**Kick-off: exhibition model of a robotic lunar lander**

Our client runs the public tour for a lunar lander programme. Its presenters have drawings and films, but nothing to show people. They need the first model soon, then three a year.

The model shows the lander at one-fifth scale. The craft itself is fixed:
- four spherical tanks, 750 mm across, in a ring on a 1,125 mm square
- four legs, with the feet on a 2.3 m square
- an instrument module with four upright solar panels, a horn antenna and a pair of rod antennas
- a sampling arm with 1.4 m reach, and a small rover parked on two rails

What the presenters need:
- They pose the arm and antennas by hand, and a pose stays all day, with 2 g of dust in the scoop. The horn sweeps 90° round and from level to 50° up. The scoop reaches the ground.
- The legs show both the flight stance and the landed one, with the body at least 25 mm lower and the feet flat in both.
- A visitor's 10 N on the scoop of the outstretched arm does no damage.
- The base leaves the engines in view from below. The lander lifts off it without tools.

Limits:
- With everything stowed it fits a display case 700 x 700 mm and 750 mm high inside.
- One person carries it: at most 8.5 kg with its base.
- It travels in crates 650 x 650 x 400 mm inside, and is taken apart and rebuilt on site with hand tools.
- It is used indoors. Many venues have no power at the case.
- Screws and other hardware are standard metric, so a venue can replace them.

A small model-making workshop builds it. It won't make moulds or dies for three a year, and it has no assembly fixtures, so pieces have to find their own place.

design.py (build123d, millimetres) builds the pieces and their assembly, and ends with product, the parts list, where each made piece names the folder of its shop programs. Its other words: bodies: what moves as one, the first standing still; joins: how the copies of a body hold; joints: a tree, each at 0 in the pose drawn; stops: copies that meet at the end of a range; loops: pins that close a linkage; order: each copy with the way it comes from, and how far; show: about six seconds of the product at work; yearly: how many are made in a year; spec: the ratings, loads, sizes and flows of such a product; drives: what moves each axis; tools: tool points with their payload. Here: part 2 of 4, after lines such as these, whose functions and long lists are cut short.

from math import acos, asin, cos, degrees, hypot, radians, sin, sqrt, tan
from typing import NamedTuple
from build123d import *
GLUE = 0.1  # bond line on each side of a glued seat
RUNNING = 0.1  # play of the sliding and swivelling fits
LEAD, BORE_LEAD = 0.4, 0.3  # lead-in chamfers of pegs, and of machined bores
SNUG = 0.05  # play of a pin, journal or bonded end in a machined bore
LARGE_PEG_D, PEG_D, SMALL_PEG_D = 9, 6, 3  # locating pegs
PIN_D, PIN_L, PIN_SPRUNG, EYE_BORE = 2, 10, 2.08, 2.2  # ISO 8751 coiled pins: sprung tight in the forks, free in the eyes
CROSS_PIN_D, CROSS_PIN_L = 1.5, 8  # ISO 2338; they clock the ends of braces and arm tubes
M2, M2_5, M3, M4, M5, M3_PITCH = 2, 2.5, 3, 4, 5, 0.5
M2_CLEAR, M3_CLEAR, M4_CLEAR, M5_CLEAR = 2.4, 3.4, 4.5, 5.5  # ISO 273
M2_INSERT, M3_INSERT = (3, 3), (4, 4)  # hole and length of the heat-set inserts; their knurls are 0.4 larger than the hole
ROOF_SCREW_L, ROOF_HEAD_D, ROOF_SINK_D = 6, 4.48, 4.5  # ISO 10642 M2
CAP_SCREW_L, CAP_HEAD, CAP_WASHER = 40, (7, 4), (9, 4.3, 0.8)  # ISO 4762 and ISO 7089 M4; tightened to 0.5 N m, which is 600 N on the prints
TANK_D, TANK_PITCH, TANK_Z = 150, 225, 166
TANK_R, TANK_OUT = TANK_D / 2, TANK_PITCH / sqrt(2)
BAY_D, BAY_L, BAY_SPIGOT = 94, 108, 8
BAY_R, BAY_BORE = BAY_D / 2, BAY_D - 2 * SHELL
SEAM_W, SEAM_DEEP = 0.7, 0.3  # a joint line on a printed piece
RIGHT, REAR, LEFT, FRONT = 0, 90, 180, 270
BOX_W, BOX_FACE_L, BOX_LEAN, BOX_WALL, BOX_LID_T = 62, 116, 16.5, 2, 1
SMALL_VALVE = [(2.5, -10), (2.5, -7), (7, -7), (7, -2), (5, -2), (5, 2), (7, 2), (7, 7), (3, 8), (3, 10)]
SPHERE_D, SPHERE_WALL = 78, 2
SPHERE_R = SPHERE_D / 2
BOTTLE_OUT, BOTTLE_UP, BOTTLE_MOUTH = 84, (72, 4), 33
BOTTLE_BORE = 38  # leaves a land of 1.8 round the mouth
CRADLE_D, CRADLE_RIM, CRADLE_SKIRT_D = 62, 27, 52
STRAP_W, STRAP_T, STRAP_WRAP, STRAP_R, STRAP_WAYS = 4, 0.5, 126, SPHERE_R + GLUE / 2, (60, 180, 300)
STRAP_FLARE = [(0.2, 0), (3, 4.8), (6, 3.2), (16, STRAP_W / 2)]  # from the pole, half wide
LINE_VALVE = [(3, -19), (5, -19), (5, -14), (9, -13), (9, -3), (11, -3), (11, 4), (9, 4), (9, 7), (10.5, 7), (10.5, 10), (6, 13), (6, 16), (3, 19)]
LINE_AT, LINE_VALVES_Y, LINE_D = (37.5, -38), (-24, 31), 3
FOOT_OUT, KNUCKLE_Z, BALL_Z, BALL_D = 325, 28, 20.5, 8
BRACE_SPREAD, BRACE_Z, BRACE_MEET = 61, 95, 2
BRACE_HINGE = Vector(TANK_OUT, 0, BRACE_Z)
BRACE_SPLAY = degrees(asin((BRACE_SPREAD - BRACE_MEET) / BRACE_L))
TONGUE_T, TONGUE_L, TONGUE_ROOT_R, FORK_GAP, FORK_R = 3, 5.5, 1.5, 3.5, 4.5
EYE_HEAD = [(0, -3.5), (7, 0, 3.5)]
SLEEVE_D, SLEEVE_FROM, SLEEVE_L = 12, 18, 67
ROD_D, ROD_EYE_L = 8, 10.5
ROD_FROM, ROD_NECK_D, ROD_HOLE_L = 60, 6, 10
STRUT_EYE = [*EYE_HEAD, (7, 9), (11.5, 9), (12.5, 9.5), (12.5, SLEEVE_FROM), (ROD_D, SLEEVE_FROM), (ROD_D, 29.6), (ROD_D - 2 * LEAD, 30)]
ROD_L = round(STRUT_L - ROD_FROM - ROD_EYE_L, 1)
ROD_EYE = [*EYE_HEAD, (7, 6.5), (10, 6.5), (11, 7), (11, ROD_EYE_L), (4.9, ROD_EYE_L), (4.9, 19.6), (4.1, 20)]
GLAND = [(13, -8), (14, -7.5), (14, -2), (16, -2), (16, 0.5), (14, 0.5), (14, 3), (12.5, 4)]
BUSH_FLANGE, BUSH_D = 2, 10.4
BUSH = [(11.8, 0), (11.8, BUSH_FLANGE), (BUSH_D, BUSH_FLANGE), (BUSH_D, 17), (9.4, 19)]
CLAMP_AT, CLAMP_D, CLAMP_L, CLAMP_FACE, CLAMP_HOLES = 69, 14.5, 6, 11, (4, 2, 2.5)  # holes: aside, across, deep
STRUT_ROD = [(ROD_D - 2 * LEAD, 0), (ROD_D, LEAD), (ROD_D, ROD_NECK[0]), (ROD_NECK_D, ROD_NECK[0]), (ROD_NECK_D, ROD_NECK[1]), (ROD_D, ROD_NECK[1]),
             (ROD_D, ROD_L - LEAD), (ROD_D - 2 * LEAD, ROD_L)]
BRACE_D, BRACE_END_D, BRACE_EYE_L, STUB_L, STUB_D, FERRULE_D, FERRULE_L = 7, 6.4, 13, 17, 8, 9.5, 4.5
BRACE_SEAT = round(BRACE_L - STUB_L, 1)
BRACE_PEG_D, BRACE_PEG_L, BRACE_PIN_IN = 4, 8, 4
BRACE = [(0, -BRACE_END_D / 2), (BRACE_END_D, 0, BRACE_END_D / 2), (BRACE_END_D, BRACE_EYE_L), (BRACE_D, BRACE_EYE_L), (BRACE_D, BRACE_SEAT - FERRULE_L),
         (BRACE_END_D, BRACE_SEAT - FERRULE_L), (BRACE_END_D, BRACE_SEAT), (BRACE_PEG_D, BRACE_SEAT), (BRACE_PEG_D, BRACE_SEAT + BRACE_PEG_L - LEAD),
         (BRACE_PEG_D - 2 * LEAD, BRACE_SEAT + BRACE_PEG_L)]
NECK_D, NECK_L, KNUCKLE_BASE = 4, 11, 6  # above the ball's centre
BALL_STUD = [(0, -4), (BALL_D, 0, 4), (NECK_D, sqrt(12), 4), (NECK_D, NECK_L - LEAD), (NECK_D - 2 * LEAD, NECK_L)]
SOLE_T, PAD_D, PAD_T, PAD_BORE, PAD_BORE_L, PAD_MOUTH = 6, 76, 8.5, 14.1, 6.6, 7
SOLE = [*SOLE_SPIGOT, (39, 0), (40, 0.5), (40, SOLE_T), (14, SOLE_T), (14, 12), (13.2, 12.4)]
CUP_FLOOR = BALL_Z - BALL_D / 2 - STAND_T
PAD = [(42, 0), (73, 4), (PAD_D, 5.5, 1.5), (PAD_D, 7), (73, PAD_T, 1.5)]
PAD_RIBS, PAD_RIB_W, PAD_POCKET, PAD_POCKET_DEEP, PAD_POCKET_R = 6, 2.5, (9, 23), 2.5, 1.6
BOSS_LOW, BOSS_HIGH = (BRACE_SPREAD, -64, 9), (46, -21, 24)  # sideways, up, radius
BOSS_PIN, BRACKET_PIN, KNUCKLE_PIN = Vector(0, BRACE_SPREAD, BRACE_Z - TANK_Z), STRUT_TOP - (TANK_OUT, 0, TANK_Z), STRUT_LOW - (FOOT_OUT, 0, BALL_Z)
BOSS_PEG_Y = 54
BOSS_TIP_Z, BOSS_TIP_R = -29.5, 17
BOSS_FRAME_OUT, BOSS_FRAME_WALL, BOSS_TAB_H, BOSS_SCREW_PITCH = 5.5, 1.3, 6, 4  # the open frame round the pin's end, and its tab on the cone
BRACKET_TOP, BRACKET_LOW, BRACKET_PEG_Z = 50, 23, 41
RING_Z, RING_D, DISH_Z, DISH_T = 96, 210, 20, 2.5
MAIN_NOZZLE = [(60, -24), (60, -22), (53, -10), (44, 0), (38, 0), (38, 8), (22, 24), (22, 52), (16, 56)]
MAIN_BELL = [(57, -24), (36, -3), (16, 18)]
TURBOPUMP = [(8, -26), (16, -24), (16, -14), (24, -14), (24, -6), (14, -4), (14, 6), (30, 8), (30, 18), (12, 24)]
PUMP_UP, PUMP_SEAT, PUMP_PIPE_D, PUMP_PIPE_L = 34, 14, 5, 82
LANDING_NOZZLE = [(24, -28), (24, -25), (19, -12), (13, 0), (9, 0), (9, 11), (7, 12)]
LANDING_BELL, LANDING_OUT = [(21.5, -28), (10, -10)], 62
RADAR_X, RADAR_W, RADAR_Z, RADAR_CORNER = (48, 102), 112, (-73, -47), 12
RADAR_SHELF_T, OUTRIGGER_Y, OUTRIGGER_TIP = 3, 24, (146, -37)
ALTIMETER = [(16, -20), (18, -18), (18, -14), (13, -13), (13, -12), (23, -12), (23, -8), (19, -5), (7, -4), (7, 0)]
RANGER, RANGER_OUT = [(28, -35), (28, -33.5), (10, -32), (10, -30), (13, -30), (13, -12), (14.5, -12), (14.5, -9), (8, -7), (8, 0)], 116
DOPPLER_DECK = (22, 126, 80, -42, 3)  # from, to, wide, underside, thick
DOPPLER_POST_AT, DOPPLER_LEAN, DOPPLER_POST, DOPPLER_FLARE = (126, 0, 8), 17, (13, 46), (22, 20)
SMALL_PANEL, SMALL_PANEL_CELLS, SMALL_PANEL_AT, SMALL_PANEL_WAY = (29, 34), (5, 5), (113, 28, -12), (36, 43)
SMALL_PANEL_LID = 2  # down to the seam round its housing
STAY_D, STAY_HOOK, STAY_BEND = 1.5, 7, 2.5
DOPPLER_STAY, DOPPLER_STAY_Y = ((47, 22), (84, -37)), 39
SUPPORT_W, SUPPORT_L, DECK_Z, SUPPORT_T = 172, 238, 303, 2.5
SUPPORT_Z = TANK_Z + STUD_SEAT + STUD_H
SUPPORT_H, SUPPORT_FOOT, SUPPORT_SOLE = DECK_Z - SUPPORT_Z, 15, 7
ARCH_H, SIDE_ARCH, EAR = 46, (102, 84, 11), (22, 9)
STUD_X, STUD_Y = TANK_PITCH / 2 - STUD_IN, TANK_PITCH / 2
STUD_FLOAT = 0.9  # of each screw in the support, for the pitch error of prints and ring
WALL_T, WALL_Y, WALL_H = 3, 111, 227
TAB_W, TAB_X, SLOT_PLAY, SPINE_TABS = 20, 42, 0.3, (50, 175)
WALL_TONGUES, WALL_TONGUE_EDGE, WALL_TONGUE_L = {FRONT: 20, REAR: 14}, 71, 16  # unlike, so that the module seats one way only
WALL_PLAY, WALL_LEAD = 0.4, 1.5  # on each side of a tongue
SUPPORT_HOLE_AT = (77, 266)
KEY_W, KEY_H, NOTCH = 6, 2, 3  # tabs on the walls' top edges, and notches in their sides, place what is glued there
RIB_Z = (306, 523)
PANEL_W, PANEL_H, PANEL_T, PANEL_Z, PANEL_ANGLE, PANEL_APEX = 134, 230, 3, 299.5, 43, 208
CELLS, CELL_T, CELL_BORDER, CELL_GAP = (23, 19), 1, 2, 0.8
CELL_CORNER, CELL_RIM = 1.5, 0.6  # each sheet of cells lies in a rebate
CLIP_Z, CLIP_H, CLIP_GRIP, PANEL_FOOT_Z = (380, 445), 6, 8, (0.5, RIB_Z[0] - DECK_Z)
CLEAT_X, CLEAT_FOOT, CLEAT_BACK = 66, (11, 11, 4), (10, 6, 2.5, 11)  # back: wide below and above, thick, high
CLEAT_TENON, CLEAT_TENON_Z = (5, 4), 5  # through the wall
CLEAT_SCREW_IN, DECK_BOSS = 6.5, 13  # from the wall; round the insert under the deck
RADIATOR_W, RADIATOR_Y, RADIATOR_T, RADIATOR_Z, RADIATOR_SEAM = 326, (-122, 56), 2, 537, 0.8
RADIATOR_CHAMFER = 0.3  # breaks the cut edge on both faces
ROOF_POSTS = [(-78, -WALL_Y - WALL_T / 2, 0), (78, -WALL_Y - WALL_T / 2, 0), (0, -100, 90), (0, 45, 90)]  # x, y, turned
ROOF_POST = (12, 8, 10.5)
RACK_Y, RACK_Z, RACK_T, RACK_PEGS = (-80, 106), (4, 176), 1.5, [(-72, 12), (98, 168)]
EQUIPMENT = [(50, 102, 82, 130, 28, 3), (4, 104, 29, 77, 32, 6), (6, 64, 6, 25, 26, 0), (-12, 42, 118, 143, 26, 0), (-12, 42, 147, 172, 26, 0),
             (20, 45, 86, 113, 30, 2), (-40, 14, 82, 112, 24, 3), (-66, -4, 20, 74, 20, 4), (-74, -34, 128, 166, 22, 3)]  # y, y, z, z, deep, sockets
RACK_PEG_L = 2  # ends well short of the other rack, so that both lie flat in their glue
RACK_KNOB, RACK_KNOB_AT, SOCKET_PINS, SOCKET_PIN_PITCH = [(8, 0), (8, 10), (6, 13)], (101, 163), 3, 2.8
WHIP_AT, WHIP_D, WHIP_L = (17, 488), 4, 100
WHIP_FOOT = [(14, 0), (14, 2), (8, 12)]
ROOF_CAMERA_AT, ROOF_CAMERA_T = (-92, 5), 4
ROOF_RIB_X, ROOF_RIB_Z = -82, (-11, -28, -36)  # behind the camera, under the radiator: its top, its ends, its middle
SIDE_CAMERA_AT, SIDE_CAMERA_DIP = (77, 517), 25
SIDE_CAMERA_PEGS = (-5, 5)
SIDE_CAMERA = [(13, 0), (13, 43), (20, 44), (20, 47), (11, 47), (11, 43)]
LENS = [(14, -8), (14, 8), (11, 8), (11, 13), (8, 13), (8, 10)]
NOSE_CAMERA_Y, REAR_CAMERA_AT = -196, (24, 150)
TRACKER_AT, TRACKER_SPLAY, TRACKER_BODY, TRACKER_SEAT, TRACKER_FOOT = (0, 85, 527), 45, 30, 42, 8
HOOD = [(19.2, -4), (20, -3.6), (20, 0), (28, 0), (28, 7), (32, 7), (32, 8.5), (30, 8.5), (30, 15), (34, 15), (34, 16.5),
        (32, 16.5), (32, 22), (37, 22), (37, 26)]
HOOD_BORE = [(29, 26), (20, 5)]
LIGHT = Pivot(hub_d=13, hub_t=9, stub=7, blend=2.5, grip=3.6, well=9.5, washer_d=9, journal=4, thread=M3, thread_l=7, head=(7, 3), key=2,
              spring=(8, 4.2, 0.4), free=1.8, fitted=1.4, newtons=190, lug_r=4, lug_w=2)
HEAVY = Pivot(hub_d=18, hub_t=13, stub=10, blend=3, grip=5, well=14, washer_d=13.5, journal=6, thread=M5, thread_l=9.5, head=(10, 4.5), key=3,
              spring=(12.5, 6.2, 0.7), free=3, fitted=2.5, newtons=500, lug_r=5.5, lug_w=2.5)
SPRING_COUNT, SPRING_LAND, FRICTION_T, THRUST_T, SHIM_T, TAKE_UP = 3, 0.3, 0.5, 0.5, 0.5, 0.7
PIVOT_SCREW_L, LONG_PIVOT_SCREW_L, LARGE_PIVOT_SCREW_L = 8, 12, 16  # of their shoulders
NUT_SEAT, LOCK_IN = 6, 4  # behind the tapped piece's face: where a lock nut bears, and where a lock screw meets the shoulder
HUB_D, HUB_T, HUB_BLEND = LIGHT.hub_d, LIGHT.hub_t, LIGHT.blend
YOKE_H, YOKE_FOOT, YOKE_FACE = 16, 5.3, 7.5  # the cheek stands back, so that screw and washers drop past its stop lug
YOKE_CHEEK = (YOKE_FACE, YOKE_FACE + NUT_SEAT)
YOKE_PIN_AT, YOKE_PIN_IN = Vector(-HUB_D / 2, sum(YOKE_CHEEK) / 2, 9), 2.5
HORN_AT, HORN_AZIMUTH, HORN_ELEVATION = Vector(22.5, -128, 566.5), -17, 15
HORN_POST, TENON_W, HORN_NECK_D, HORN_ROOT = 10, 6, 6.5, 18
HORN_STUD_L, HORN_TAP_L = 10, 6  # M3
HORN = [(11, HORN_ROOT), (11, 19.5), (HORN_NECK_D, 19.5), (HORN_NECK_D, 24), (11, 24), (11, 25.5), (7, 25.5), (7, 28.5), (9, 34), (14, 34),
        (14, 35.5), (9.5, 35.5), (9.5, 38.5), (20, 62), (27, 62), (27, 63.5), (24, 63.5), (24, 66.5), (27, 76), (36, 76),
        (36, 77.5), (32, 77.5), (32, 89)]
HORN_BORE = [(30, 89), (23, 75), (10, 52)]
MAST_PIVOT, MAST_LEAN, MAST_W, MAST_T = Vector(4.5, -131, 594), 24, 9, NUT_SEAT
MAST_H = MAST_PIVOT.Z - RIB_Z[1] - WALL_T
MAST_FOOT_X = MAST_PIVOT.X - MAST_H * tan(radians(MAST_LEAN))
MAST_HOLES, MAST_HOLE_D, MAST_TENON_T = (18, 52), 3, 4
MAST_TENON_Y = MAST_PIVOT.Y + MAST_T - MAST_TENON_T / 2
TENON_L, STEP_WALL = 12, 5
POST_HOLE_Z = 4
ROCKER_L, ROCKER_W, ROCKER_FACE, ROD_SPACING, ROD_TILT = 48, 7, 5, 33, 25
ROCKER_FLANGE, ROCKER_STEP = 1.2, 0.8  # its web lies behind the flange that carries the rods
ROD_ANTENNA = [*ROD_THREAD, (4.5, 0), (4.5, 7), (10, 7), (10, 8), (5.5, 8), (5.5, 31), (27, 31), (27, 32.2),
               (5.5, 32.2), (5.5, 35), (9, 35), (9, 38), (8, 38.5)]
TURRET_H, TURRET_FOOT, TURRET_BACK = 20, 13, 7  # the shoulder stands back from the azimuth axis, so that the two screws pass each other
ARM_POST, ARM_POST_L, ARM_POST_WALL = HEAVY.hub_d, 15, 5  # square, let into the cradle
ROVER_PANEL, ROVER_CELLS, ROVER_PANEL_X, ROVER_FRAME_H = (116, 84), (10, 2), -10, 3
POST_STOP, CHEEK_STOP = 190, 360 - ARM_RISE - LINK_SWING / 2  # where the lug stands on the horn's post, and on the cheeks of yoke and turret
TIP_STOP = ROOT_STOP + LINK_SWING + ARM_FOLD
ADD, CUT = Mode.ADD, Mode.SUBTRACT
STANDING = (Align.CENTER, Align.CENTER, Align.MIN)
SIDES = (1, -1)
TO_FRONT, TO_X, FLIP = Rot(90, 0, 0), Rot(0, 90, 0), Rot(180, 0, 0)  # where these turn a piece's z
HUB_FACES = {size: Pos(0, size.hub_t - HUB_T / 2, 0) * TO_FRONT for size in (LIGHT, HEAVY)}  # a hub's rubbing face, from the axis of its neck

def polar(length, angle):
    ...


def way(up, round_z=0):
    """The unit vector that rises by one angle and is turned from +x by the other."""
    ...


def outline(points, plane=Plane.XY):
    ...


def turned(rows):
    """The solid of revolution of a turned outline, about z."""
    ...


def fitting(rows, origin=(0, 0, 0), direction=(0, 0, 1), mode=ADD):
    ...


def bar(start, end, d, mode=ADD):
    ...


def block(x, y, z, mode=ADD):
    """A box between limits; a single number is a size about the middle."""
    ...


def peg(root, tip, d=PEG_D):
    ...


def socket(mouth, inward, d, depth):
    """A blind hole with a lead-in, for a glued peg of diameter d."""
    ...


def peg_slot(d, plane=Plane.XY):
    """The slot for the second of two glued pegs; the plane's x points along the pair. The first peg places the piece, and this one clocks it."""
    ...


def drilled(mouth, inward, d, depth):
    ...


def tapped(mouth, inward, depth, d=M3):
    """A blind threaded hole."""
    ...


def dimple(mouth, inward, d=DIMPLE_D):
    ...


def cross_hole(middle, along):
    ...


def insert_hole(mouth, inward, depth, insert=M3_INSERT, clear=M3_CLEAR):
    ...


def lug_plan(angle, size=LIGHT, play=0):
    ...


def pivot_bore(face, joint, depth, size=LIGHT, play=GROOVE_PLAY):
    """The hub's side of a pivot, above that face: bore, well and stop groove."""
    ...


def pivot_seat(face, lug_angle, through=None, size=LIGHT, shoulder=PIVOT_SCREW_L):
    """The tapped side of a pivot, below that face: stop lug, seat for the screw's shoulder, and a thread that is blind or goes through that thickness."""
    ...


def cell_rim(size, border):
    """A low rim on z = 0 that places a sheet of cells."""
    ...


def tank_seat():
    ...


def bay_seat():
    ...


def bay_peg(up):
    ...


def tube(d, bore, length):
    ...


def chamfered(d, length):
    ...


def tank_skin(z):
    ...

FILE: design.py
def make_feed_line():
    x, z = LINE_AT
    with BuildPart() as line:
        bar((x, 3 - BAY_L / 2, z), (x, BAY_L / 2 - 3, z), LINE_D - 0.5)
        for y in LINE_VALVES_Y:
            fitting(LINE_VALVE, (x, y, z), (0, -y, 0))
            bar((x, y, z), (x + 5, y, z + (7 if y > 0 else -7)), 3.5)
        with Locations(Rot(0, 45, 0)):
            block((BAY_R - 1, hypot(x, z)), 9, 8)
            block((BAY_R - 1, BAY_R + 2), LINE_VALVES_Y, 4)
        bay_seat()
        bay_peg(-45)
    return line.part


def make_gas_bottle():
    with BuildPart() as bottle:
        Sphere(SPHERE_R)
        Sphere(SPHERE_R - SPHERE_WALL, mode=CUT)
        split(bisect_by=Plane.XY.offset(-BOTTLE_MOUTH))  # open inside its cradle
        bar((0, 0, 0), (0, 0, -SPHERE_R), BOTTLE_BORE, CUT)
    return bottle.part


def make_bottle_cradle():
    rim = BOTTLE_OUT - CRADLE_RIM
    with BuildPart() as cradle:
        fitting([(CRADLE_SKIRT_D, BAY_R - 12), (CRADLE_SKIRT_D, rim - 4), (CRADLE_D, rim - 3), (CRADLE_D, rim)])
        with PolarLocations(CRADLE_D / 2, len(STRAP_WAYS), STRAP_WAYS[0]):  # the straps' feet, each with two rivet heads
            block((-3, 5), STRAP_W + 8, (rim - 3, rim + 3.5))
            for side in SIDES:
                fitting([(3, 0), (3, 0.8), (1.6, 1.5)], (3, side * (STRAP_W / 2 + 1.7), rim + 3.5))
        with Locations((0, 0, BOTTLE_OUT)):
            add(Solid.make_sphere(SPHERE_R + GLUE, angle1=-degrees(asin((BOTTLE_MOUTH + 0.5) / SPHERE_R))), mode=CUT)
        bay_seat()
        bay_peg(90)
    return cradle.part


def strap_plan(length):
    half = [*STRAP_FLARE, (length, STRAP_W / 2)]
    return outline([(x, -y) for x, y in half] + half[:0:-1])


def make_bottle_strap():
    """One arm of the three-armed strap, from the bottle's pole down to its foot; the arms are rolled singly."""
    with BuildPart() as strap:
        with BuildSketch(Plane.YZ):
            with Locations((0, STRAP_R + STRAP_T / 2)):
                Rectangle(3 * STRAP_W, STRAP_T)
        revolve(axis=Axis.Y, revolution_arc=STRAP_WRAP)
        extrude(strap_plan(SPHERE_D), SPHERE_D, both=True, mode=Mode.INTERSECT)
    return strap.part


def radar_plan(z, grow=0):
    with BuildSketch(Plane.XY.offset(z)) as plan:
        with Locations((sum(RADAR_X) / 2, 0)):
            Rectangle(RADAR_X[1] - RADAR_X[0], RADAR_W)
        chamfer(plan.vertices(), RADAR_CORNER)
        if grow:
            offset(amount=grow, kind=Kind.INTERSECTION)
    return plan.sketch


def make_radar_shelf():
    low, top = RADAR_Z[1], RADAR_Z[1] + RADAR_SHELF_T
    with BuildPart() as shelf:
        extrude(radar_plan(low, 1), RADAR_SHELF_T)
        extrude(radar_plan(low, -BOX_WALL - GLUE), -2)
        extrude(outline([(14, low), (RADAR_X[0] + 8, low), (RADAR_X[0] + 8, top), (38, -28), (14, -28)], Plane.XZ), 40, both=True)
        socket((RADAR_X[1] - 6, OUTRIGGER_Y, top), (0, 0, -1), SMALL_PEG_D, RADAR_SHELF_T + 2)
        bay_seat()
        bay_peg(-55)
    return shelf.part


def make_radar_box():
    with BuildPart() as box:
        extrude(radar_plan(RADAR_Z[0]), RADAR_Z[1] - RADAR_Z[0])
        extrude(radar_plan(RADAR_Z[0] + BOX_WALL, -BOX_WALL), RADAR_Z[1] - RADAR_Z[0], mode=CUT)
    return box.part


def make_outrigger():
    root, top, (tip, tip_z) = RADAR_X[1], RADAR_Z[1] + RADAR_SHELF_T, OUTRIGGER_TIP
    with BuildPart() as outrigger:
        side = [(root - 22, top), (root + 2, top), (tip + 3, tip_z - 1), (tip + 3, tip_z + 2), (root + 2, top + 5), (root - 22, top + 4)]
        extrude(outline(side, Plane.XZ), 6, both=True)
        fitting(ALTIMETER, (tip - 2, 0, tip_z - 0.5))
        fitting(RANGER, (RANGER_OUT, 0, top + 3))
        peg((root - 6, 0, top), (root - 6, 0, top - 4), SMALL_PEG_D)
    return outrigger.part


def small_panel_face(side):
    (x, y, z), (round_z, up) = SMALL_PANEL_AT, SMALL_PANEL_WAY
    return Plane((x, side * y, z), x_dir=way(0, side * round_z + 90), z_dir=way(up, side * round_z)).location


def make_doppler_antenna():
    near, far, wide, low, thick = DOPPLER_DECK
    (post, post_l), (flare, flare_l), (x, z) = DOPPLER_POST, DOPPLER_FLARE, DOPPLER_STAY[1]
    with BuildPart() as unit:
        plan = [(near, wide / 4), (x - 10, wide / 2), (far - 14, wide / 2), (far + 12, post / 3)]
        extrude(outline(plan + [(u, -v) for u, v in plan[::-1]], Plane.XY.offset(low)), thick, dir=(0, 0, 1))
        extrude(outline([(near, low), (near + 40, low), (near + 20, -24), (near, -24)], Plane.XZ), wide / 5, both=True)
        with Locations(Pos(DOPPLER_POST_AT) * Rot(0, 180 - DOPPLER_LEAN, 0)):
            block(post + 4, post + 4, (0, 7))
            block(post, post, (0, post_l))
            with Locations(Pos(0, 0, post_l + flare_l / 2) * Rot(-90, 0, 0)):
                inset = (flare - post) / 2
                Wedge(flare, flare_l, flare, inset, inset, flare - inset, flare - inset)
                Wedge(flare - 3, flare_l, flare - 3, inset, inset, flare - inset - 3, flare - inset - 3, mode=CUT)
        for side in SIDES:
            with Locations(small_panel_face(side)):
                block(SMALL_PANEL[0] + 2, SMALL_PANEL[1] + 2, (-9, 0))
                cell_rim(SMALL_PANEL, 1)
                with Locations((0, 0, -SMALL_PANEL_LID)):
                    block(SMALL_PANEL[0] + 2, SMALL_PANEL[1] + 2, SEAM_W, CUT)
                    block(SMALL_PANEL[0] + 2 - 2 * SEAM_DEEP, SMALL_PANEL[1] + 2 - 2 * SEAM_DEEP, SEAM_W)
                with GridLocations(SMALL_PANEL[0] / 2, 0, 2, 1):
                    dimple((0, -SMALL_PANEL[1] / 2 - 1, -5), (0, 1, 0), 2.5)
            back = (small_panel_face(side) * Pos(0, 0, -8)).position
            bar(back, (back.X, back.Y, low), 14)
            face = side * (DOPPLER_STAY_Y - STAY_BEND)
            block((x - 4, x + 4), (face - side * 5, face), (low, z + 3))
            bar((x, face, z), (x, face - side * 5, z), STAY_D + 2 * GLUE, CUT)
        fitting(LENS, (far - 10, -30, low + 1), way(-10, -35))
        bay_seat()
        bay_peg(-45)
    return unit.part


def stay_length(ends):
    return round((Vector(ends[1]) - Vector(ends[0])).length, 1)


def stay(ends, end_hook=STAY_HOOK):
    """A wire along x, with both ends hooked toward +y."""
    length = stay_length(ends)
    with BuildPart() as wire:
        with BuildLine() as path:
            FilletPolyline((0, STAY_HOOK), (0, 0), (length, 0), (length, end_hook), radius=STAY_BEND)
        with BuildSketch(Plane(path.line @ 0, z_dir=path.line % 0)):
            Circle(STAY_D / 2)
        sweep()
    return wire.part


def make_doppler_stay():
    return stay(DOPPLER_STAY)


# Engines

def make_engine_ring():
    top = DISH_Z + DISH_T
    with BuildPart() as ring:
        fitting([(RING_D - 32, DISH_Z), (RING_D - 12, 7), (RING_D - 12, 0), (RING_D, 0), (RING_D, 2.5), (RING_D - 5, 2.5), (RING_D - 5, 6),
                 (RING_D, 6), (RING_D, 8.5), (RING_D - 7, 8.5), (RING_D - 29, top)])
        with BuildPart(mode=Mode.PRIVATE) as saddle:
            extrude(outline([(-22, -BAY_R - 2), (-11, -BAY_R - 15), (7, -BAY_R - 3), (7, 3 - BAY_R), (-22, 3 - BAY_R)], Plane.XZ), 10, both=True)
            bay_seat()
            bay_peg(-90)
        with Locations((0, 0, TANK_Z - RING_Z)), PolarLocations(TANK_PITCH / 2, 4):
            add(saddle.part)
        Hole(MAIN_NOZZLE[4][0] / 2 + GLUE)
        with PolarLocations(LANDING_OUT, 2):
            Hole(LANDING_NOZZLE[4][0] / 2 + GLUE)
    return ring.part


def bell(outside, inside):
    with BuildPart() as piece:
        fitting(outside)
        fitting(inside, mode=CUT)
    return piece.part


def make_main_nozzle():
    return bell(MAIN_NOZZLE, MAIN_BELL)


def make_landing_nozzle():
    return bell(LANDING_NOZZLE, LANDING_BELL)


def make_engine_head():
    chamber, tip = MAIN_NOZZLE[-2][0], MAIN_NOZZLE[-1][0]
    with BuildPart() as pump:
        fitting([(chamber + 6, -PUMP_SEAT), (chamber + 6, 4), (tip, 12), (tip, PUMP_UP)])
        fitting(TURBOPUMP, (0, 0, PUMP_UP), (1, 0, 0))
        with PolarLocations(0, 4, 45):  # a feed pipe and valve toward each tank
            bar((0, 0, PUMP_UP - 12), (PUMP_PIPE_L, 0, 0), PUMP_PIPE_D)
            fitting(SMALL_VALVE, (PUMP_PIPE_L / 2, 0, PUMP_UP / 2))
        socket((0, 0, -PUMP_SEAT), (0, 0, 1), chamber, PUMP_SEAT)
    return pump.part


# Legs

def make_brace_boss():
    pin, across = BOSS_PIN, Vector(0, PIN_L / 2, 0)
    with BuildPart() as boss:
        for y, z, radius in (BOSS_LOW, BOSS_HIGH):
            with BuildSketch(Plane((0, y, z), x_dir=(0, -1, 0), z_dir=(0, 0, 1))):
                Circle(radius)
        loft()
        with BuildSketch(Plane.XZ):
            with Locations((0, BOSS_TIP_Z - BOSS_TIP_R)):
                Rectangle(TANK_R, TANK_R, align=(Align.CENTER, Align.MIN))
                Circle(BOSS_TIP_R, mode=CUT)
        extrude(amount=-TANK_R, mode=CUT)
        tank_seat()
        bar(pin - across, pin + across, 2 * FORK_R)
        with Locations(pin):
            block(2 * FORK_R, PIN_L, (0, BOSS_LOW[1] - pin.Z))
            block(2 * FORK_R, FORK_GAP, (-FORK_R, FORK_R + 0.5), CUT)
        with Locations(pin + across):
            cone, window = BOSS_LOW[1] - pin.Z, FORK_R - BOSS_FRAME_WALL
            block(2 * FORK_R, (0, BOSS_FRAME_OUT), (-FORK_R - LEAD, cone + BOSS_TAB_H))
            block(2 * window, (0, BOSS_FRAME_OUT), (-window, cone - BOSS_FRAME_WALL), CUT)
            for side in SIDES:
                dimple((side * BOSS_SCREW_PITCH / 2, BOSS_FRAME_OUT, cone + BOSS_TAB_H / 2), (0, -1, 0))
        bar(pin - across, pin + across, PIN_D, CUT)
        skin = -tank_skin(BOSS_PEG_Y)
        peg((0, BOSS_PEG_Y, skin - 5), (0, BOSS_PEG_Y, skin + 9))
    return boss.part


def make_strut_bracket():
    pin, across = BRACKET_PIN, Vector(0, PIN_L / 2, 0)
    with BuildPart() as bracket:
        side = [(50, BRACKET_TOP), (pin.X - 2, BRACKET_TOP), (pin.X + FORK_R - 0.5, pin.Z + 1), (pin.X - 5, BRACKET_LOW), (50, BRACKET_LOW)]
        extrude(outline(side, Plane.XZ), PIN_L / 2, both=True)
        bar(pin - across, pin + across, 2 * FORK_R)
        block((pin.X - 4, pin.X + 6), FORK_GAP, (BRACKET_LOW - 1, pin.Z + 7), CUT)
        block((pin.X - 8, pin.X + 6), PIN_L - 4, (pin.Z + 7, BRACKET_TOP - 2), CUT)
        bar(pin - across, pin + across, PIN_D, CUT)
        tank_seat()
        skin = tank_skin(BRACKET_PEG_Z)
        peg((skin + 4, 0, BRACKET_PEG_Z), (skin - 7, 0, BRACKET_PEG_Z), LARGE_PEG_D)
    return bracket.part


def eye(rows, splay=0):
    """A turned end with a flat tongue and a pin hole through its origin. A slanted tongue is milled from the side, which rounds its root."""
    with BuildSketch(Plane.YZ.rotated((splay, 0, 0))) as flats:
        with Locations(*((side * (TONGUE_T + PIN_L) / 2, TONGUE_L - PIN_L / 2) for side in SIDES)):
            Rectangle(PIN_L, PIN_L)
        if splay:
            fillet(flats.vertices(), TONGUE_ROOT_R)
    with BuildPart() as end:
        fitting(rows)
        extrude(flats.sketch, PIN_L, both=True, mode=CUT)
        with Locations(Rot(splay, 0, 0)):
            bar((0, -PIN_L, 0), (0, PIN_L, 0), EYE_BORE, CUT)
    return end.part


def make_strut_eye():
    return eye(STRUT_EYE)


def make_rod_eye():
    return eye(ROD_EYE)


def make_brace():
    """One piece from eye to peg. The cross pin in the knuckle clocks the slanted eye."""
    with BuildPart() as brace:
        add(eye(BRACE, BRACE_SPLAY))
        cross_hole((0, 0, BRACE_SEAT + BRACE_PIN_IN), (1, 0, 0))
    return brace.part


def make_strut_sleeve():
    with BuildPart() as sleeve:
        add(tube(SLEEVE_D, ROD_D + RUNNING, SLEEVE_L))
        bar((0, 0, CLAMP_AT - SLEEVE_FROM), (SLEEVE_D, 0, CLAMP_AT - SLEEVE_FROM), M3 + RUNNING, CUT)  # the set screw passes, and places the band
    return sleeve.part


def make_strut_gland():
    with BuildPart() as gland:
        fitting(GLAND)
        Hole((BUSH_D + GLUE) / 2)
        bar((0, 0, GLAND[0][1]), (0, 0, BUSH_FLANGE), SLEEVE_D + GLUE, CUT)
    return gland.part


def make_strut_bush():
    with BuildPart() as bush:
        fitting(BUSH)
        Hole((ROD_D + RUNNING) / 2)
    return bush.part


def band_plan():
    with BuildSketch() as plan:
        Circle(CLAMP_D / 2)
        Rectangle(CLAMP_FACE, CLAMP_D - 2, align=(Align.MIN, Align.CENTER))
        fillet(plan.vertices().filter_by_position(Axis.X, 1, CLAMP_D / 2), HUB_BLEND)
    return plan.sketch


def make_strut_band():
    y, d, deep = CLAMP_HOLES
    with BuildPart() as clamp:
        extrude(band_plan(), CLAMP_L / 2, both=True)
        Hole((SLEEVE_D + GLUE) / 2)
        bar((0, 0, 0), (CLAMP_FACE, 0, 0), M3, CUT)  # for the set screw
        for side in SIDES:
            drilled((CLAMP_FACE, side * y, 0), (-1, 0, 0), d, deep)
    return clamp.part


def make_strut_rod():
    with BuildPart() as rod:
        fitting(STRUT_ROD)
        drilled((0, 0, ROD_L), (0, 0, -1), ROD_EYE[-2][0] + GLUE, ROD_HOLE_L)
    return rod.part


def make_brace_ferrule():
    return tube(FERRULE_D, BRACE_END_D + GLUE, FERRULE_L)


def brace_ends(side):
    return BRACE_HINGE + (0, side * BRACE_SPREAD, 0), Vector(FOOT_OUT, side * BRACE_MEET, KNUCKLE_Z)


STUBS = [(low - (FOOT_OUT, 0, BALL_Z), (root - low).normalized()) for root, low in map(brace_ends, SIDES)]  # from, toward the brace's root
BRACE_NORMAL = STUBS[0][1].cross(STUBS[1][1]).normalized()


def make_knuckle():
    pin, across = KNUCKLE_PIN, Vector(0, PIN_L / 2, 0)
    with BuildPart() as knuckle:
        fitting([(9, KNUCKLE_BASE), (9, NECK_L + 2), (5, NECK_L + 5)])
        bar(pin - across, pin + across, 2 * FORK_R)
        for low, along in STUBS:
            bar(low + along * 2, low + along * STUB_L, STUB_D)
        split(bisect_by=Plane.XY.offset(KNUCKLE_BASE))
        for low, along in STUBS:
            drilled(low + along * STUB_L, -along, BRACE_PEG_D + SNUG, BRACE_PEG_L + LEAD)
            cross_hole(low + along * (STUB_L - BRACE_PIN_IN), BRACE_NORMAL)
        with Locations(pin):
            block((-FORK_R - 2, 2 * FORK_R), FORK_GAP, (-3, FORK_R), CUT)
            bar((0, -FORK_GAP / 2, 0), (0, FORK_GAP / 2, 0), EYE_HEAD[1][0] + 0.8, CUT)
        bar(pin - across * 2, pin + across * 2, PIN_D, CUT)
        socket((0, 0, KNUCKLE_BASE), (0, 0, 1), NECK_D, NECK_L - KNUCKLE_BASE)
    return knuckle.part


def make_ball_stud():
    return turned(BALL_STUD)


def pad_pocket():
    with BuildSketch() as pocket:
        Circle(PAD_POCKET[1])
        Circle(PAD_POCKET[0], mode=CUT)
        with Locations((PAD_RIB_W / 2 / sin(radians(180 / PAD_RIBS)), 0)):
            Polygon((0, 0), polar(PAD_D, -180 / PAD_RIBS), polar(PAD_D, 180 / PAD_RIBS), align=None, mode=Mode.INTERSECT)
        fillet([v for v in pocket.vertices() if abs(v.Y) > 1], PAD_POCKET_R)
    return pocket.sketch


def make_foot_pad():
    pocket = pad_pocket()
    with BuildPart() as pad:
        fitting(PAD)
        Cylinder(PAD_BORE / 2, PAD_BORE_L, align=STANDING, mode=CUT)
        Hole(PAD_MOUTH / 2)
        with BuildSketch(Plane.XY.offset(PAD_T)):
            with PolarLocations(0, PAD_RIBS):
                add(pocket)
        extrude(amount=-PAD_POCKET_DEEP, mode=CUT)
    return pad.part


def make_sole():
    with BuildPart() as sole:
        fitting(SOLE)
        bar((0, 0, CUP_FLOOR), (0, 0, SOLE[-1][1]), BALL_D + RUNNING, CUT)  # the ball's cup
    return sole.part


# Instrument module

def make_module_support():
    x, y, h = SUPPORT_W / 2, SUPPORT_L / 2, SUPPORT_H
    (foot_y, arch_y, arch_h), (ear_l, ear_h), screw_y, boss = SIDE_ARCH, EAR, WALL_Y - CLEAT_SCREW_IN, DECK_BOSS / 2
    flank = [(WALL_PLAY, h - WALL_TONGUE_L), (WALL_PLAY, h - WALL_LEAD), (WALL_PLAY + WALL_LEAD, h)]
    throat = [(WALL_Y + WALL_T + u, z) for u, z in flank] + [(WALL_Y - u, z) for u, z in flank[::-1]]
    with BuildPart() as support:
        block(SUPPORT_W, SUPPORT_L, (0, h))
        block(SUPPORT_W - 2 * SUPPORT_T, SUPPORT_L - 2 * SUPPORT_T, (0, h - WALL_T), CUT)
        with GridLocations(SUPPORT_W - SUPPORT_FOOT, SUPPORT_L - SUPPORT_FOOT, 2, 2):
            block(SUPPORT_FOOT, SUPPORT_FOOT, (0, SUPPORT_SOLE))
        block(SUPPORT_W, SUPPORT_T, (h - 12, h))  # ribs under the deck
        block(SUPPORT_T, SUPPORT_L - 50, (h - 12, h))
        with BuildSketch(Plane.XZ.offset(y), Plane.XZ.offset(-y)):
            with BuildLine():
                arch = ThreePointArc((SUPPORT_FOOT - x, 0), (0, ARCH_H), (x - SUPPORT_FOOT, 0))
                Line(arch @ 1, arch @ 0)
            make_face()
        extrude(amount=SUPPORT_T, both=True, mode=CUT)
        extrude(outline([(-foot_y, 0), (foot_y, 0), (arch_y, arch_h), (-arch_y, arch_h)], Plane.YZ), x, both=True, mode=CUT)
        for sx in SIDES:
            for sy in SIDES:
                ear = [(0, 0), (0, ear_h - WALL_LEAD), (WALL_LEAD, ear_h), (6, ear_h), (ear_l, 0)]
                extrude(outline([(sy * (WALL_Y - WALL_PLAY - u), h + v) for u, v in ear], Plane.YZ.offset(sx * x)), SUPPORT_T, dir=(-sx, 0, 0))
        for end, wide in WALL_TONGUES.items():
            turn = Rot(0, 0, end - REAR)
            for side in SIDES:
                with Locations(turn):
                    block((side * CLEAT_X - boss, side * CLEAT_X + boss), (screw_y - boss, y), (h - WALL_TONGUE_L, h))
                    mortise = outline(throat, Plane.YZ.offset(side * (WALL_TONGUE_EDGE - wide / 2)))
                    extrude(turn * mortise, wide / 2 + WALL_PLAY, both=True, mode=CUT)
                    insert_hole((side * CLEAT_X, screw_y, h), (0, 0, -1), WALL_TONGUE_L)
                    fitting([(M2, 0), (M2, SUPPORT_T)], (side * SUPPORT_HOLE_AT[0], y, SUPPORT_HOLE_AT[1] - SUPPORT_Z), (0, -1, 0), CUT)
        with GridLocations(2 * STUD_X, 2 * STUD_Y, 2, 2):
            bar((0, 0, 0), (0, 0, h), M4 + 2 * STUD_FLOAT, CUT)
            bar((0, 0, SUPPORT_SOLE), (0, 0, h), CAP_WASHER[0] + 2 * STUD_FLOAT - (CAP_WASHER[1] - M4), CUT)
    return support.part


def slots(places, wide, high):
    with Locations(*places):
        Rectangle(wide + SLOT_PLAY, high + SLOT_PLAY, mode=CUT)


def top_keys(places):
    for at in places:
        with Locations((at, WALL_H)):
            Rectangle(KEY_W, 2 * KEY_H)


def key_mortise(edge_z, turn=0):
    """The room in a saddle for a tab on the wall's edge; the wall runs along x, or is turned from it."""
    with Locations(Rot(0, 0, turn)):
        block(KEY_W + 2 * GLUE, WALL_T + SLOT_PLAY, (edge_z, edge_z + KEY_H + SLOT_PLAY), CUT)


def wall(end, keys=()):
    outer, inner, low, lead = WALL_TONGUE_EDGE, WALL_TONGUE_EDGE - WALL_TONGUES[end], -WALL_TONGUE_L, 2 * WALL_LEAD
    tongue = [(inner, 0), (inner, low + lead), (inner + lead, low), (outer - lead, low), (outer, low + lead), (outer, 0)]
    with BuildPart() as piece:
        with BuildSketch():
            Rectangle(SUPPORT_W, WALL_H, align=(Align.CENTER, Align.MIN))
            top_keys(keys)
            for side in SIDES:
                Polygon(*[(side * u, v) for u, v in tongue][::side], align=None)
                with Locations(*((side * SUPPORT_W / 2, z - DECK_Z) for z in CLIP_Z)):
                    Rectangle(2 * NOTCH, CLIP_H + 2 * GLUE, mode=CUT)
                with Locations((side * SUPPORT_W / 2, 0)):
                    Rectangle(2 * NOTCH, 2 * PANEL_FOOT_Z[1], mode=CUT)
            slots([(0, z) for z in SPINE_TABS], WALL_T, TAB_W)
            slots([(side * TAB_X, z + WALL_T / 2 - DECK_Z) for side in SIDES for z in RIB_Z], TAB_W, WALL_T)
            slots([(side * CLEAT_X, CLEAT_TENON_Z) for side in SIDES], *CLEAT_TENON)
        extrude(amount=WALL_T)
    return piece.part


def make_end_wall():
    x, z = SIDE_CAMERA_AT
    low, high = ((x, z + up - DECK_Z, 0) for up in SIDE_CAMERA_PEGS)
    with BuildPart() as piece:
        add(wall(FRONT, [at for at, _, turn in ROOF_POSTS if not turn]))
        with Locations(high):
            Hole(SMALL_PEG_D / 2 + GLUE)
        extrude(peg_slot(SMALL_PEG_D, Plane(low, x_dir=(0, 1, 0), z_dir=(0, 0, 1))), WALL_T, mode=CUT)
    return piece.part


def make_rear_wall():
    return wall(REAR)

def make_equipment_panel():
    (slot_y, slot_z), (hole_y, hole_z) = RACK_PEGS
    with BuildPart() as panel:
        with BuildSketch():
            Rectangle(2 * WALL_Y, WALL_H, align=(Align.CENTER, Align.MIN))
            top_keys([*(at for _, at, turn in ROOF_POSTS if turn), ROOF_CAMERA_AT[1], TRACKER_AT[1]])
            with Locations(*((0, z) for z in SPINE_TABS)):
                Rectangle(2 * (WALL_Y + WALL_T), TAB_W)
            with Locations(*((side * hole_y, hole_z) for side in SIDES)):
                Circle(PEG_D / 2 + GLUE, mode=CUT)
            with Locations((WHIP_AT[0], WHIP_AT[1] - DECK_Z)):
                Circle(WHIP_D / 2 + GLUE, mode=CUT)
        extrude(amount=WALL_T)
        for side in SIDES:
            seat = Plane((side * slot_y, slot_z, 0), x_dir=(side * (hole_y - slot_y), hole_z - slot_z, 0), z_dir=(0, 0, 1))
            extrude(peg_slot(PEG_D, seat), WALL_T, mode=CUT)
    return panel.part


def panel_back(x):
    """How far from the middle the back of a solar panel is at x."""
    return PANEL_APEX - abs(x) * tan(radians(PANEL_ANGLE))


def rib(holes=(), tenons=()):
    x, root = SUPPORT_W / 2, WALL_Y + WALL_T
    with BuildPart() as piece:
        with BuildSketch():
            Polygon((-x, -root), (-x, -panel_back(x)), (0, -PANEL_APEX), (x, -panel_back(x)), (x, -root), align=None)
            with Locations((0, -root)), GridLocations(2 * TAB_X, 0, 2, 1):
                Rectangle(TAB_W, 2 * WALL_T)
            for side in SIDES:  # tabs that carry the solar panels
                with Locations(Pos(0, -PANEL_APEX) * Rot(0, 0, side * PANEL_ANGLE) * Pos(side * PANEL_W / 2, 0)):
                    Rectangle(TAB_W, 2 * (PANEL_T - CELL_T - 2 * GLUE))
            for place in holes:
                with Locations(place):
                    Circle(PEG_D / 2 + GLUE, mode=CUT)
            for place, size in tenons:
                slots([place], *size)
        extrude(amount=WALL_T)
    return piece.part


def make_front_rib():
    return rib(holes=[(0, NOSE_CAMERA_Y)])


def make_rear_rib():
    return rib()


def make_camera_rib():
    return rib(holes=[(-REAR_CAMERA_AT[0], -REAR_CAMERA_AT[1])])


def make_antenna_rib():
    slant = WALL_T * tan(radians(MAST_LEAN))
    mast = (MAST_FOOT_X - slant / 2, MAST_TENON_Y), (MAST_W / cos(radians(MAST_LEAN)) + slant, MAST_TENON_T)
    return rib(tenons=[((HORN_AT.X, HORN_AT.Y), (TENON_W, HORN_POST)), mast])


CELL_FIELD = (PANEL_W - 2 * CELL_BORDER, PANEL_H - 2 * CELL_BORDER)


def cell_plan(size, play=0):
    with BuildSketch() as plan:
        RectangleRounded(size[0] + 2 * play, size[1] + 2 * play, CELL_CORNER + play)
    return plan.sketch


def make_solar_panel():
    with BuildPart() as panel:
        with BuildSketch():
            Rectangle(PANEL_W, PANEL_H)
            slots([(0, z + WALL_T / 2 - PANEL_Z - PANEL_H / 2) for z in RIB_Z], TAB_W, WALL_T)  # covered by the cells
        extrude(amount=PANEL_T)
        extrude(Pos(0, 0, PANEL_T) * cell_plan(CELL_FIELD, 2 * GLUE), -CELL_T, mode=CUT)
    return panel.part


def cell_sheet(size, count):
    """A sheet of solar cells, parted by V-grooves."""
    groove = CELL_GAP / sqrt(2)
    with BuildPart() as sheet:
        extrude(cell_plan(size), CELL_T)
        for plane, wide, long, cells in ((Plane.XZ, *size, count[0]), (Plane.YZ, *size[::-1], count[1])):
            with BuildSketch(plane):
                with Locations((0, CELL_T)), GridLocations(wide / cells, 0, cells - 1, 1):
                    Rectangle(groove, groove, rotation=45)
            extrude(amount=long, both=True, mode=CUT)
    return sheet.part


def make_solar_cells():
    return cell_sheet(CELL_FIELD, CELLS)


def make_small_cells():
    return cell_sheet(SMALL_PANEL, SMALL_PANEL_CELLS)


def make_rover_cells():
    return cell_sheet(ROVER_PANEL, ROVER_CELLS)


def make_panel_block():
    x = SUPPORT_W / 2
    plan = [(x - CLIP_GRIP, WALL_Y - 3), (x + 6, WALL_Y - 3), (x + 10, panel_back(x + 10)), (x + 2, panel_back(x + 2)),
            (x - CLIP_GRIP, WALL_Y + WALL_T + 3)]
    with BuildPart() as clip:
        extrude(outline([(u - x, v - WALL_Y) for u, v in plan]), CLIP_H / 2, both=True)
        block((-CLIP_GRIP, -NOTCH), (-GLUE, WALL_T + GLUE), CLIP_H, CUT)
    return clip.part


def make_panel_foot():
    """Ties the panel's lower corner to wall and rib; it lifts off with the module, and stays clear of the support."""
    x, back = SUPPORT_W / 2, WALL_T + GLUE
    plan = [(-NOTCH, 0), (6, 0), (10, panel_back(x + 10) - WALL_Y), (4, panel_back(x + 4) - WALL_Y), (-CLIP_GRIP, back + 3), (-CLIP_GRIP, back), (-NOTCH, back)]
    with BuildPart() as foot:
        extrude(outline(plan), CLIP_H / 2, both=True)
        for side in SIDES:
            block((-CLIP_GRIP, WALL_PLAY + WALL_LEAD), SUPPORT_W, (side * (PANEL_FOOT_Z[1] - PANEL_FOOT_Z[0]) / 2, side * CLIP_H), CUT)
    return foot.part


def make_wall_cleat():
    """An angle with its back on y = 0, tenoned and glued to the wall. The screw's hole floats as far as the wall's tongues do."""
    (wide, deep, foot), (below, above, thick, high), (tenon_w, tenon_h) = CLEAT_FOOT, CLEAT_BACK, CLEAT_TENON
    with BuildPart() as cleat:
        block(wide, (0, deep), (0, foot))
        extrude(outline([(-below / 2, 0), (below / 2, 0), (above / 2, high), (-above / 2, high)], Plane.XZ), thick, dir=(0, 1, 0))
        with Locations((0, 0, CLEAT_TENON_Z)):
            block(tenon_w, (SLOT_PLAY - WALL_T, 0), tenon_h)
        chamfer(cleat.edges().group_by(Axis.Y)[0], LEAD)
        bar((0, CLEAT_SCREW_IN, 0), (0, CLEAT_SCREW_IN, foot), M3 + 2 * WALL_PLAY, CUT)
    return cleat.part


ROOF_GAP = RADIATOR_Z - DECK_Z - WALL_H


def make_roof_post():
    with BuildPart() as post:
        block(*ROOF_POST[:2], (-ROOF_POST[2], 0))
        block(ROOF_POST[0], WALL_T + SLOT_PLAY, (-ROOF_POST[2], -ROOF_GAP), CUT)
        key_mortise(-ROOF_GAP)
        insert_hole((0, 0, 0), (0, 0, -1), ROOF_GAP, M2_INSERT, M2_CLEAR)
    return post.part


def radiator_blank():
    with BuildPart() as blank:
        with BuildSketch():
            with Locations((0, sum(RADIATOR_Y) / 2)):
                RectangleRounded(RADIATOR_W, RADIATOR_Y[1] - RADIATOR_Y[0], 1.5)
        extrude(amount=RADIATOR_T)
    return blank.part


def make_radiator():
    with BuildPart() as radiator:
        add(radiator_blank())
        chamfer(radiator.edges().filter_by(Plane.XY), RADIATOR_CHAMFER)
        with BuildSketch(Plane.YZ):  # the seam between its two halves, on both faces
            with Locations(*((sum(RADIATOR_Y) / 2, z) for z in (0, RADIATOR_T))):
                RegularPolygon(RADIATOR_SEAM / 2, 4)
        extrude(amount=RADIATOR_W, both=True, mode=CUT)
        with Locations(*((x, y, RADIATOR_T) for x, y, _ in ROOF_POSTS)):
            CounterSinkHole(M2_CLEAR / 2, ROOF_SINK_D / 2, counter_sink_angle=90)
    return radiator.part


def make_equipment_rack():
    with BuildPart() as rack:
        block((-RACK_T, 0), RACK_Y, RACK_Z)
        for y0, y1, z0, z1, deep, sockets in EQUIPMENT:
            block((-deep, 0), (y0, y1), (z0, z1))
            block((-deep - 0.8, -deep), (y0 + 3, y1 - (18 if sockets else 3)), (z0 + 3, z1 - 3))
            block((RACK_T - deep, 0), (y0 + RACK_T, y1 - RACK_T), (z0 + RACK_T, z1 - RACK_T), CUT)
            for k in range(sockets):
                with Locations((-deep - 1, y1 - 9, z0 + (z1 - z0) * (k + 1) / (sockets + 1))):
                    Box(2, 9, 3)
                    with GridLocations(0, SOCKET_PIN_PITCH, 1, SOCKET_PINS):
                        dimple((-1, 0, 0), (1, 0, 0))
        fitting(RACK_KNOB, (0, *RACK_KNOB_AT), (-1, 0, 0))
        for y, z in RACK_PEGS:
            peg((0, y, z), (RACK_PEG_L, y, z))
    return rack.part


def make_whip_antenna():
    return turned(chamfered(WHIP_D, WHIP_L))


def make_whip_foot():
    with BuildPart() as foot:
        fitting(WHIP_FOOT)
        Hole(WHIP_D / 2 + GLUE)
    return foot.part


def make_roof_camera():
    x = ROOF_CAMERA_AT[0]
    with BuildPart() as camera:
        block((x - 8, 4), (-50, 26), (-ROOF_CAMERA_T, 0))
        block(8, (-50, 26), (-ROOF_POST[2], 0))
        block(WALL_T + SLOT_PLAY, (-50, 26), (-ROOF_POST[2], -ROOF_GAP), CUT)
        key_mortise(-ROOF_GAP, 90)
        for y in (-49, -28, 25):  # gussets
            extrude(outline([(x - 8, -2), (x + 4, -28), (x + 8, -28), (x + 30, -2)], Plane.XZ.offset(-y)), 1, both=True)
        block((x - 6, x + 12), 18, (-31, -13))
        block((x, x + 8), 8, (-13, 0))
        fitting(LENS, (x - 4, 0, -22), (-1, 0, 0))
        block((ROOF_RIB_X - GLUE, ROOF_RIB_X + WALL_T + GLUE), 2 * WALL_Y, (ROOF_RIB_Z[-1], ROOF_RIB_Z[0]), CUT)  # straddles the roof rib
    return camera.part


def make_roof_rib():
    (top, ends, belly), half = ROOF_RIB_Z, WALL_Y - GLUE
    with BuildPart() as piece:
        extrude(outline([(-half, top), (-half, ends), (0, belly), (half, ends), (half, top)]), WALL_T)
    return piece.part


def make_side_camera():
    with BuildPart() as camera:
        block(16, (0, 18), 18)
        fitting(SIDE_CAMERA, (0, 10.5, 0), way(-SIDE_CAMERA_DIP))
        for z in SIDE_CAMERA_PEGS:
            peg((0, 0, z), (0, SLOT_PLAY - WALL_T, z), SMALL_PEG_D)
    return camera.part


def make_nose_camera():
    with BuildPart() as camera:
        block(9, 9, (-9, 0))
        block(17, (-17, 5), (-16, -8))
        fitting(LENS, (0, -10, -19), way(-25, FRONT))
        peg((0, 0, 0), (0, 0, WALL_T))
    return camera.part


def make_rear_camera():
    with BuildPart() as camera:
        block(20, 20, (0, 19))
        chamfer(camera.edges().filter_by(Axis.Y).group_by(Axis.Z)[-1], 4)
        fitting(LENS, (0, 8, 10), (0, 1, 0))
        peg((0, 0, 0), (0, 0, -WALL_T))
    return camera.part


def make_tracker_mount():
    half = TRACKER_BODY / 2
    with BuildPart() as mount:
        for side in SIDES:
            with Locations(Rot(0, side * TRACKER_SPLAY, 0)):
                block(TRACKER_BODY, TRACKER_BODY, (half - 1, TRACKER_SEAT))
                block(half, TRACKER_BODY + 2, (half + 5, TRACKER_SEAT - 8))
                with Locations(Pos(0, -half - 1, half + 10) * TO_FRONT), GridLocations(5, 5, 2, 2):  # plug sockets
                    dimple((0, 0, 0), (0, 0, -1), 3)
                socket((0, 0, TRACKER_SEAT), (0, 0, -1), HOOD[1][0], 20)
        block(12, TRACKER_BODY - 4, (-TRACKER_FOOT, half + 3))
        block(2, TRACKER_BODY + 2, (half, TRACKER_BODY))
        block(WALL_T + SLOT_PLAY, TRACKER_BODY, (-TRACKER_FOOT, DECK_Z + WALL_H - TRACKER_AT[2]), CUT)
        key_mortise(DECK_Z + WALL_H - TRACKER_AT[2], 90)
    return mount.part


def make_tracker_hood():
    return bell(HOOD, HOOD_BORE)


# Friction discs

def friction_disc(size):
    with BuildPart() as disc:
        add(tube(size.hub_d, size.journal + 2 * RUNNING, FRICTION_T))
        extrude(lug_plan(0, size, RUNNING), FRICTION_T, dir=(0, 0, 1), mode=CUT)
    return disc.part


def make_friction_disc():
    return friction_disc(LIGHT)


def make_large_friction_disc():
    return friction_disc(HEAVY)


# Antennas

HORN_POST_H = HORN_AT.Z - YOKE_H - FRICTION_T - RIB_Z[1] - WALL_T
POST_LOCK = Pos(0, 0, HORN_POST_H - LOCK_IN) * TO_FRONT


def make_horn_post():
    with BuildPart() as post:
        block(HORN_POST, HORN_POST, (0, HORN_POST_H))
        block(TENON_W, HORN_POST, (-TENON_L, 0))
        pivot_seat(Pos(0, 0, HORN_POST_H), POST_STOP, shoulder=LONG_PIVOT_SCREW_L)
        with Locations(POST_LOCK):
            Cylinder(M2_5 / 2, HORN_POST / 2, align=STANDING, mode=CUT)
        bar((0, -HORN_POST, POST_HOLE_Z), (0, HORN_POST, POST_HOLE_Z), MAST_HOLE_D, CUT)
    return post.part


def round_ended(length):
    """A strip as wide as a hub, from a half round about the origin to y = length."""
    with BuildSketch() as strip:
        Circle(HUB_D / 2)
        with Locations((0, length / 2)):
            Rectangle(HUB_D, abs(length))
    return strip.sketch


CHEEK_FACE = Pos(0, YOKE_FACE, YOKE_H) * TO_FRONT


def make_swivel_yoke():
    with BuildPart() as yoke:
        extrude(round_ended(YOKE_CHEEK[1]), YOKE_FOOT)
        extrude(CHEEK_FACE * round_ended(-YOKE_H), NUT_SEAT, dir=(0, 1, 0))
        pivot_bore(Location(), "horn azimuth", YOKE_FOOT)
        pivot_seat(CHEEK_FACE, CHEEK_STOP, NUT_SEAT)
        drilled(YOKE_PIN_AT, (1, 0, 0), CROSS_PIN_D + SNUG, YOKE_PIN_IN)
    return yoke.part


def hub_plan(neck_d, length, size):
    """A hub's disc and the square stub that its neck is cut from."""
    with BuildSketch() as plan:
        Circle(size.hub_d / 2)
        Rectangle(length, neck_d + 1, align=(Align.MIN, Align.CENTER))
        fillet(plan.vertices().filter_by_position(Axis.X, 1, size.hub_d / 2), size.blend)
    return plan.sketch


def hub(neck_d, length, joint=None, size=LIGHT):
    """A pivot disc about y, with a neck along x: the turning side of that joint, or else a tapped side with a well for the lock nut."""
    face = HUB_FACES[size]
    with BuildPart() as piece:
        extrude(face * hub_plan(neck_d, size.stub, size), size.hub_t, dir=(0, -1, 0))
        bar((size.stub, 0, 0), (length, 0, 0), neck_d)
        if joint:
            pivot_bore(face, joint, size.hub_t, size)
        else:
            pivot_seat(face * Pos(0, 0, size.hub_t), TIP_STOP, NUT_SEAT)
            with Locations(face):
                Cylinder(size.well / 2, size.hub_t - NUT_SEAT, align=STANDING, mode=CUT)
    return piece.part


def make_horn_hub():
    with BuildPart() as piece:
        add(hub(HORN_NECK_D, HORN_ROOT, "horn elevation"))
        tapped((HORN_ROOT, 0, 0), (-1, 0, 0), HORN_TAP_L)
    return piece.part


def make_horn():
    with BuildPart() as horn:
        add(bell(HORN, HORN_BORE))
        tapped((0, 0, HORN_ROOT), (0, 0, 1), HORN_TAP_L)
    return horn.part


def mast_outline():
    """The mast, lying along x from its pivot, before its tenon is cut. The foot is slanted by its lean."""
    length, half = (MAST_H + TENON_L) / cos(radians(MAST_LEAN)), MAST_W / 2
    heel = half * tan(radians(MAST_LEAN))
    with BuildSketch() as sketch:
        Circle(half)
        Polygon((0, half), (0, -half), (length + heel, -half), (length - heel, half), align=None)
    return sketch.sketch


def make_antenna_mast():
    with BuildPart() as mast:
        extrude(mast_outline(), MAST_T)
        with Locations(Rot(0, 0, MAST_LEAN)):  # the shoulder that stands on the rib
            block((MAST_H, 2 * MAST_H), 2 * MAST_H, (MAST_TENON_T, MAST_T), CUT)
        with Locations(*((x, 0) for x in MAST_HOLES)):
            Hole(MAST_HOLE_D / 2)
        pivot_seat(Pos(0, 0, MAST_T), 0, MAST_T)
    return mast.part


def make_mast_step():
    """The block under the antenna rib that takes the tenons of mast and post."""
    deep, lean = TENON_L - WALL_T, tan(radians(MAST_LEAN))
    half, top, low = (MAST_W / cos(radians(MAST_LEAN)) + SLOT_PLAY) / 2, MAST_FOOT_X - WALL_T * lean, MAST_FOOT_X - TENON_L * lean
    with BuildPart() as step:
        block((low - half - STEP_WALL, HORN_AT.X + TENON_W / 2 + STEP_WALL), (HORN_AT.Y - HORN_POST / 2 - STEP_WALL, -WALL_Y - WALL_T), (-deep, 0))
        mortise = outline([(low - half, -deep), (low + half, -deep), (top + half, 0), (top - half, 0)], Plane.XZ.offset(-MAST_TENON_Y))
        extrude(mortise, (MAST_TENON_T + SLOT_PLAY) / 2, both=True, mode=CUT)
        with Locations((HORN_AT.X, HORN_AT.Y)):
            block(TENON_W + SLOT_PLAY, HORN_POST + SLOT_PLAY, (-deep, 0), CUT)
    return step.part


def rocker_plan():
    half = [(ROCKER_FACE, ROCKER_L / 2), (ROCKER_FACE - 2, ROCKER_L / 2), (-ROCKER_FACE, 2)]
    with BuildSketch() as plan:
        Polygon(*half, *((u, -v) for u, v in half[::-1]), align=None)
        Circle(HUB_D / 2)
        fillet([v for v in plan.vertices() if 1 < abs(v.Y) < HUB_D / 2], HUB_BLEND)
    return plan.sketch


def rocker_flange():
    """What stands proud of the rocker's web: its flange and its hub."""
    with BuildSketch() as plan:
        with Locations((ROCKER_FACE - ROCKER_FLANGE / 2, 0)):
            Rectangle(ROCKER_FLANGE, ROCKER_L)
        Circle(HUB_D / 2)
        fillet([v for v in plan.vertices() if 1 < abs(v.Y) < HUB_D / 2], HUB_BLEND)
    return plan.sketch


def make_antenna_rocker():
    with BuildPart() as rocker:
        extrude(TO_FRONT * rocker_plan(), ROCKER_W - ROCKER_STEP, dir=(0, -1, 0))
        extrude(TO_FRONT * rocker_flange(), ROCKER_W, dir=(0, -1, 0))
        pivot_bore(TO_FRONT, "rod tilt", ROCKER_W)
        with Locations(*((0, -ROCKER_W / 2, side * ROD_SPACING / 2) for side in SIDES)):
            bar((-ROCKER_FACE, 0, 0), (ROCKER_FACE, 0, 0), M3, CUT)
    return rocker.part


def make_rod_antenna():
    return turned(ROD_ANTENNA)


# Sampling arm

def make_arm_post():
    """The azimuth pivot is upside down: the post is its hub, and screw and springs go in from below."""
    with BuildPart() as post:
        block(ARM_POST, ARM_POST, (-ARM_POST_L, 0))
        chamfer(post.edges().group_by(Axis.Z)[0], LEAD)
        pivot_bore(FLIP, "arm azimuth", ARM_POST_L, HEAVY)
    return post.part


TURRET_FACE = Pos(-TURRET_BACK, -HEAVY.hub_d / 2, TURRET_H) * TO_FRONT
TURRET_LOCKS = [Pos(0, 0, LOCK_IN) * TO_X, Pos(TURRET_FACE.position + (0, LOCK_IN, 0))]  # from each screw's axis toward its lock screw


def turret_side(stock=0):
    """The turret seen along the shoulder's axis: a square foot, and tangents from it to the round head. Stock is left under the foot."""
    radius, head = HEAVY.hub_d / 2, Vector(-TURRET_BACK, TURRET_H)
    heel, toe = Vector(-radius, 0), Vector(radius, TURRET_FOOT)
    back, front = (head + (end - head).normalized().rotate(Axis.Z, side * degrees(acos(radius / (end - head).length))) * radius
                   for end, side in ((heel, -1), (toe, 1)))
    with BuildSketch(Plane.XZ) as side:
        with BuildLine():
            Polyline(back, heel, (radius, 0), toe, front)
            ThreePointArc(front, head + (0, radius), back)
        make_face()
        if stock:
            Rectangle(2 * radius, stock, align=(Align.CENTER, Align.MAX))
    return side.sketch
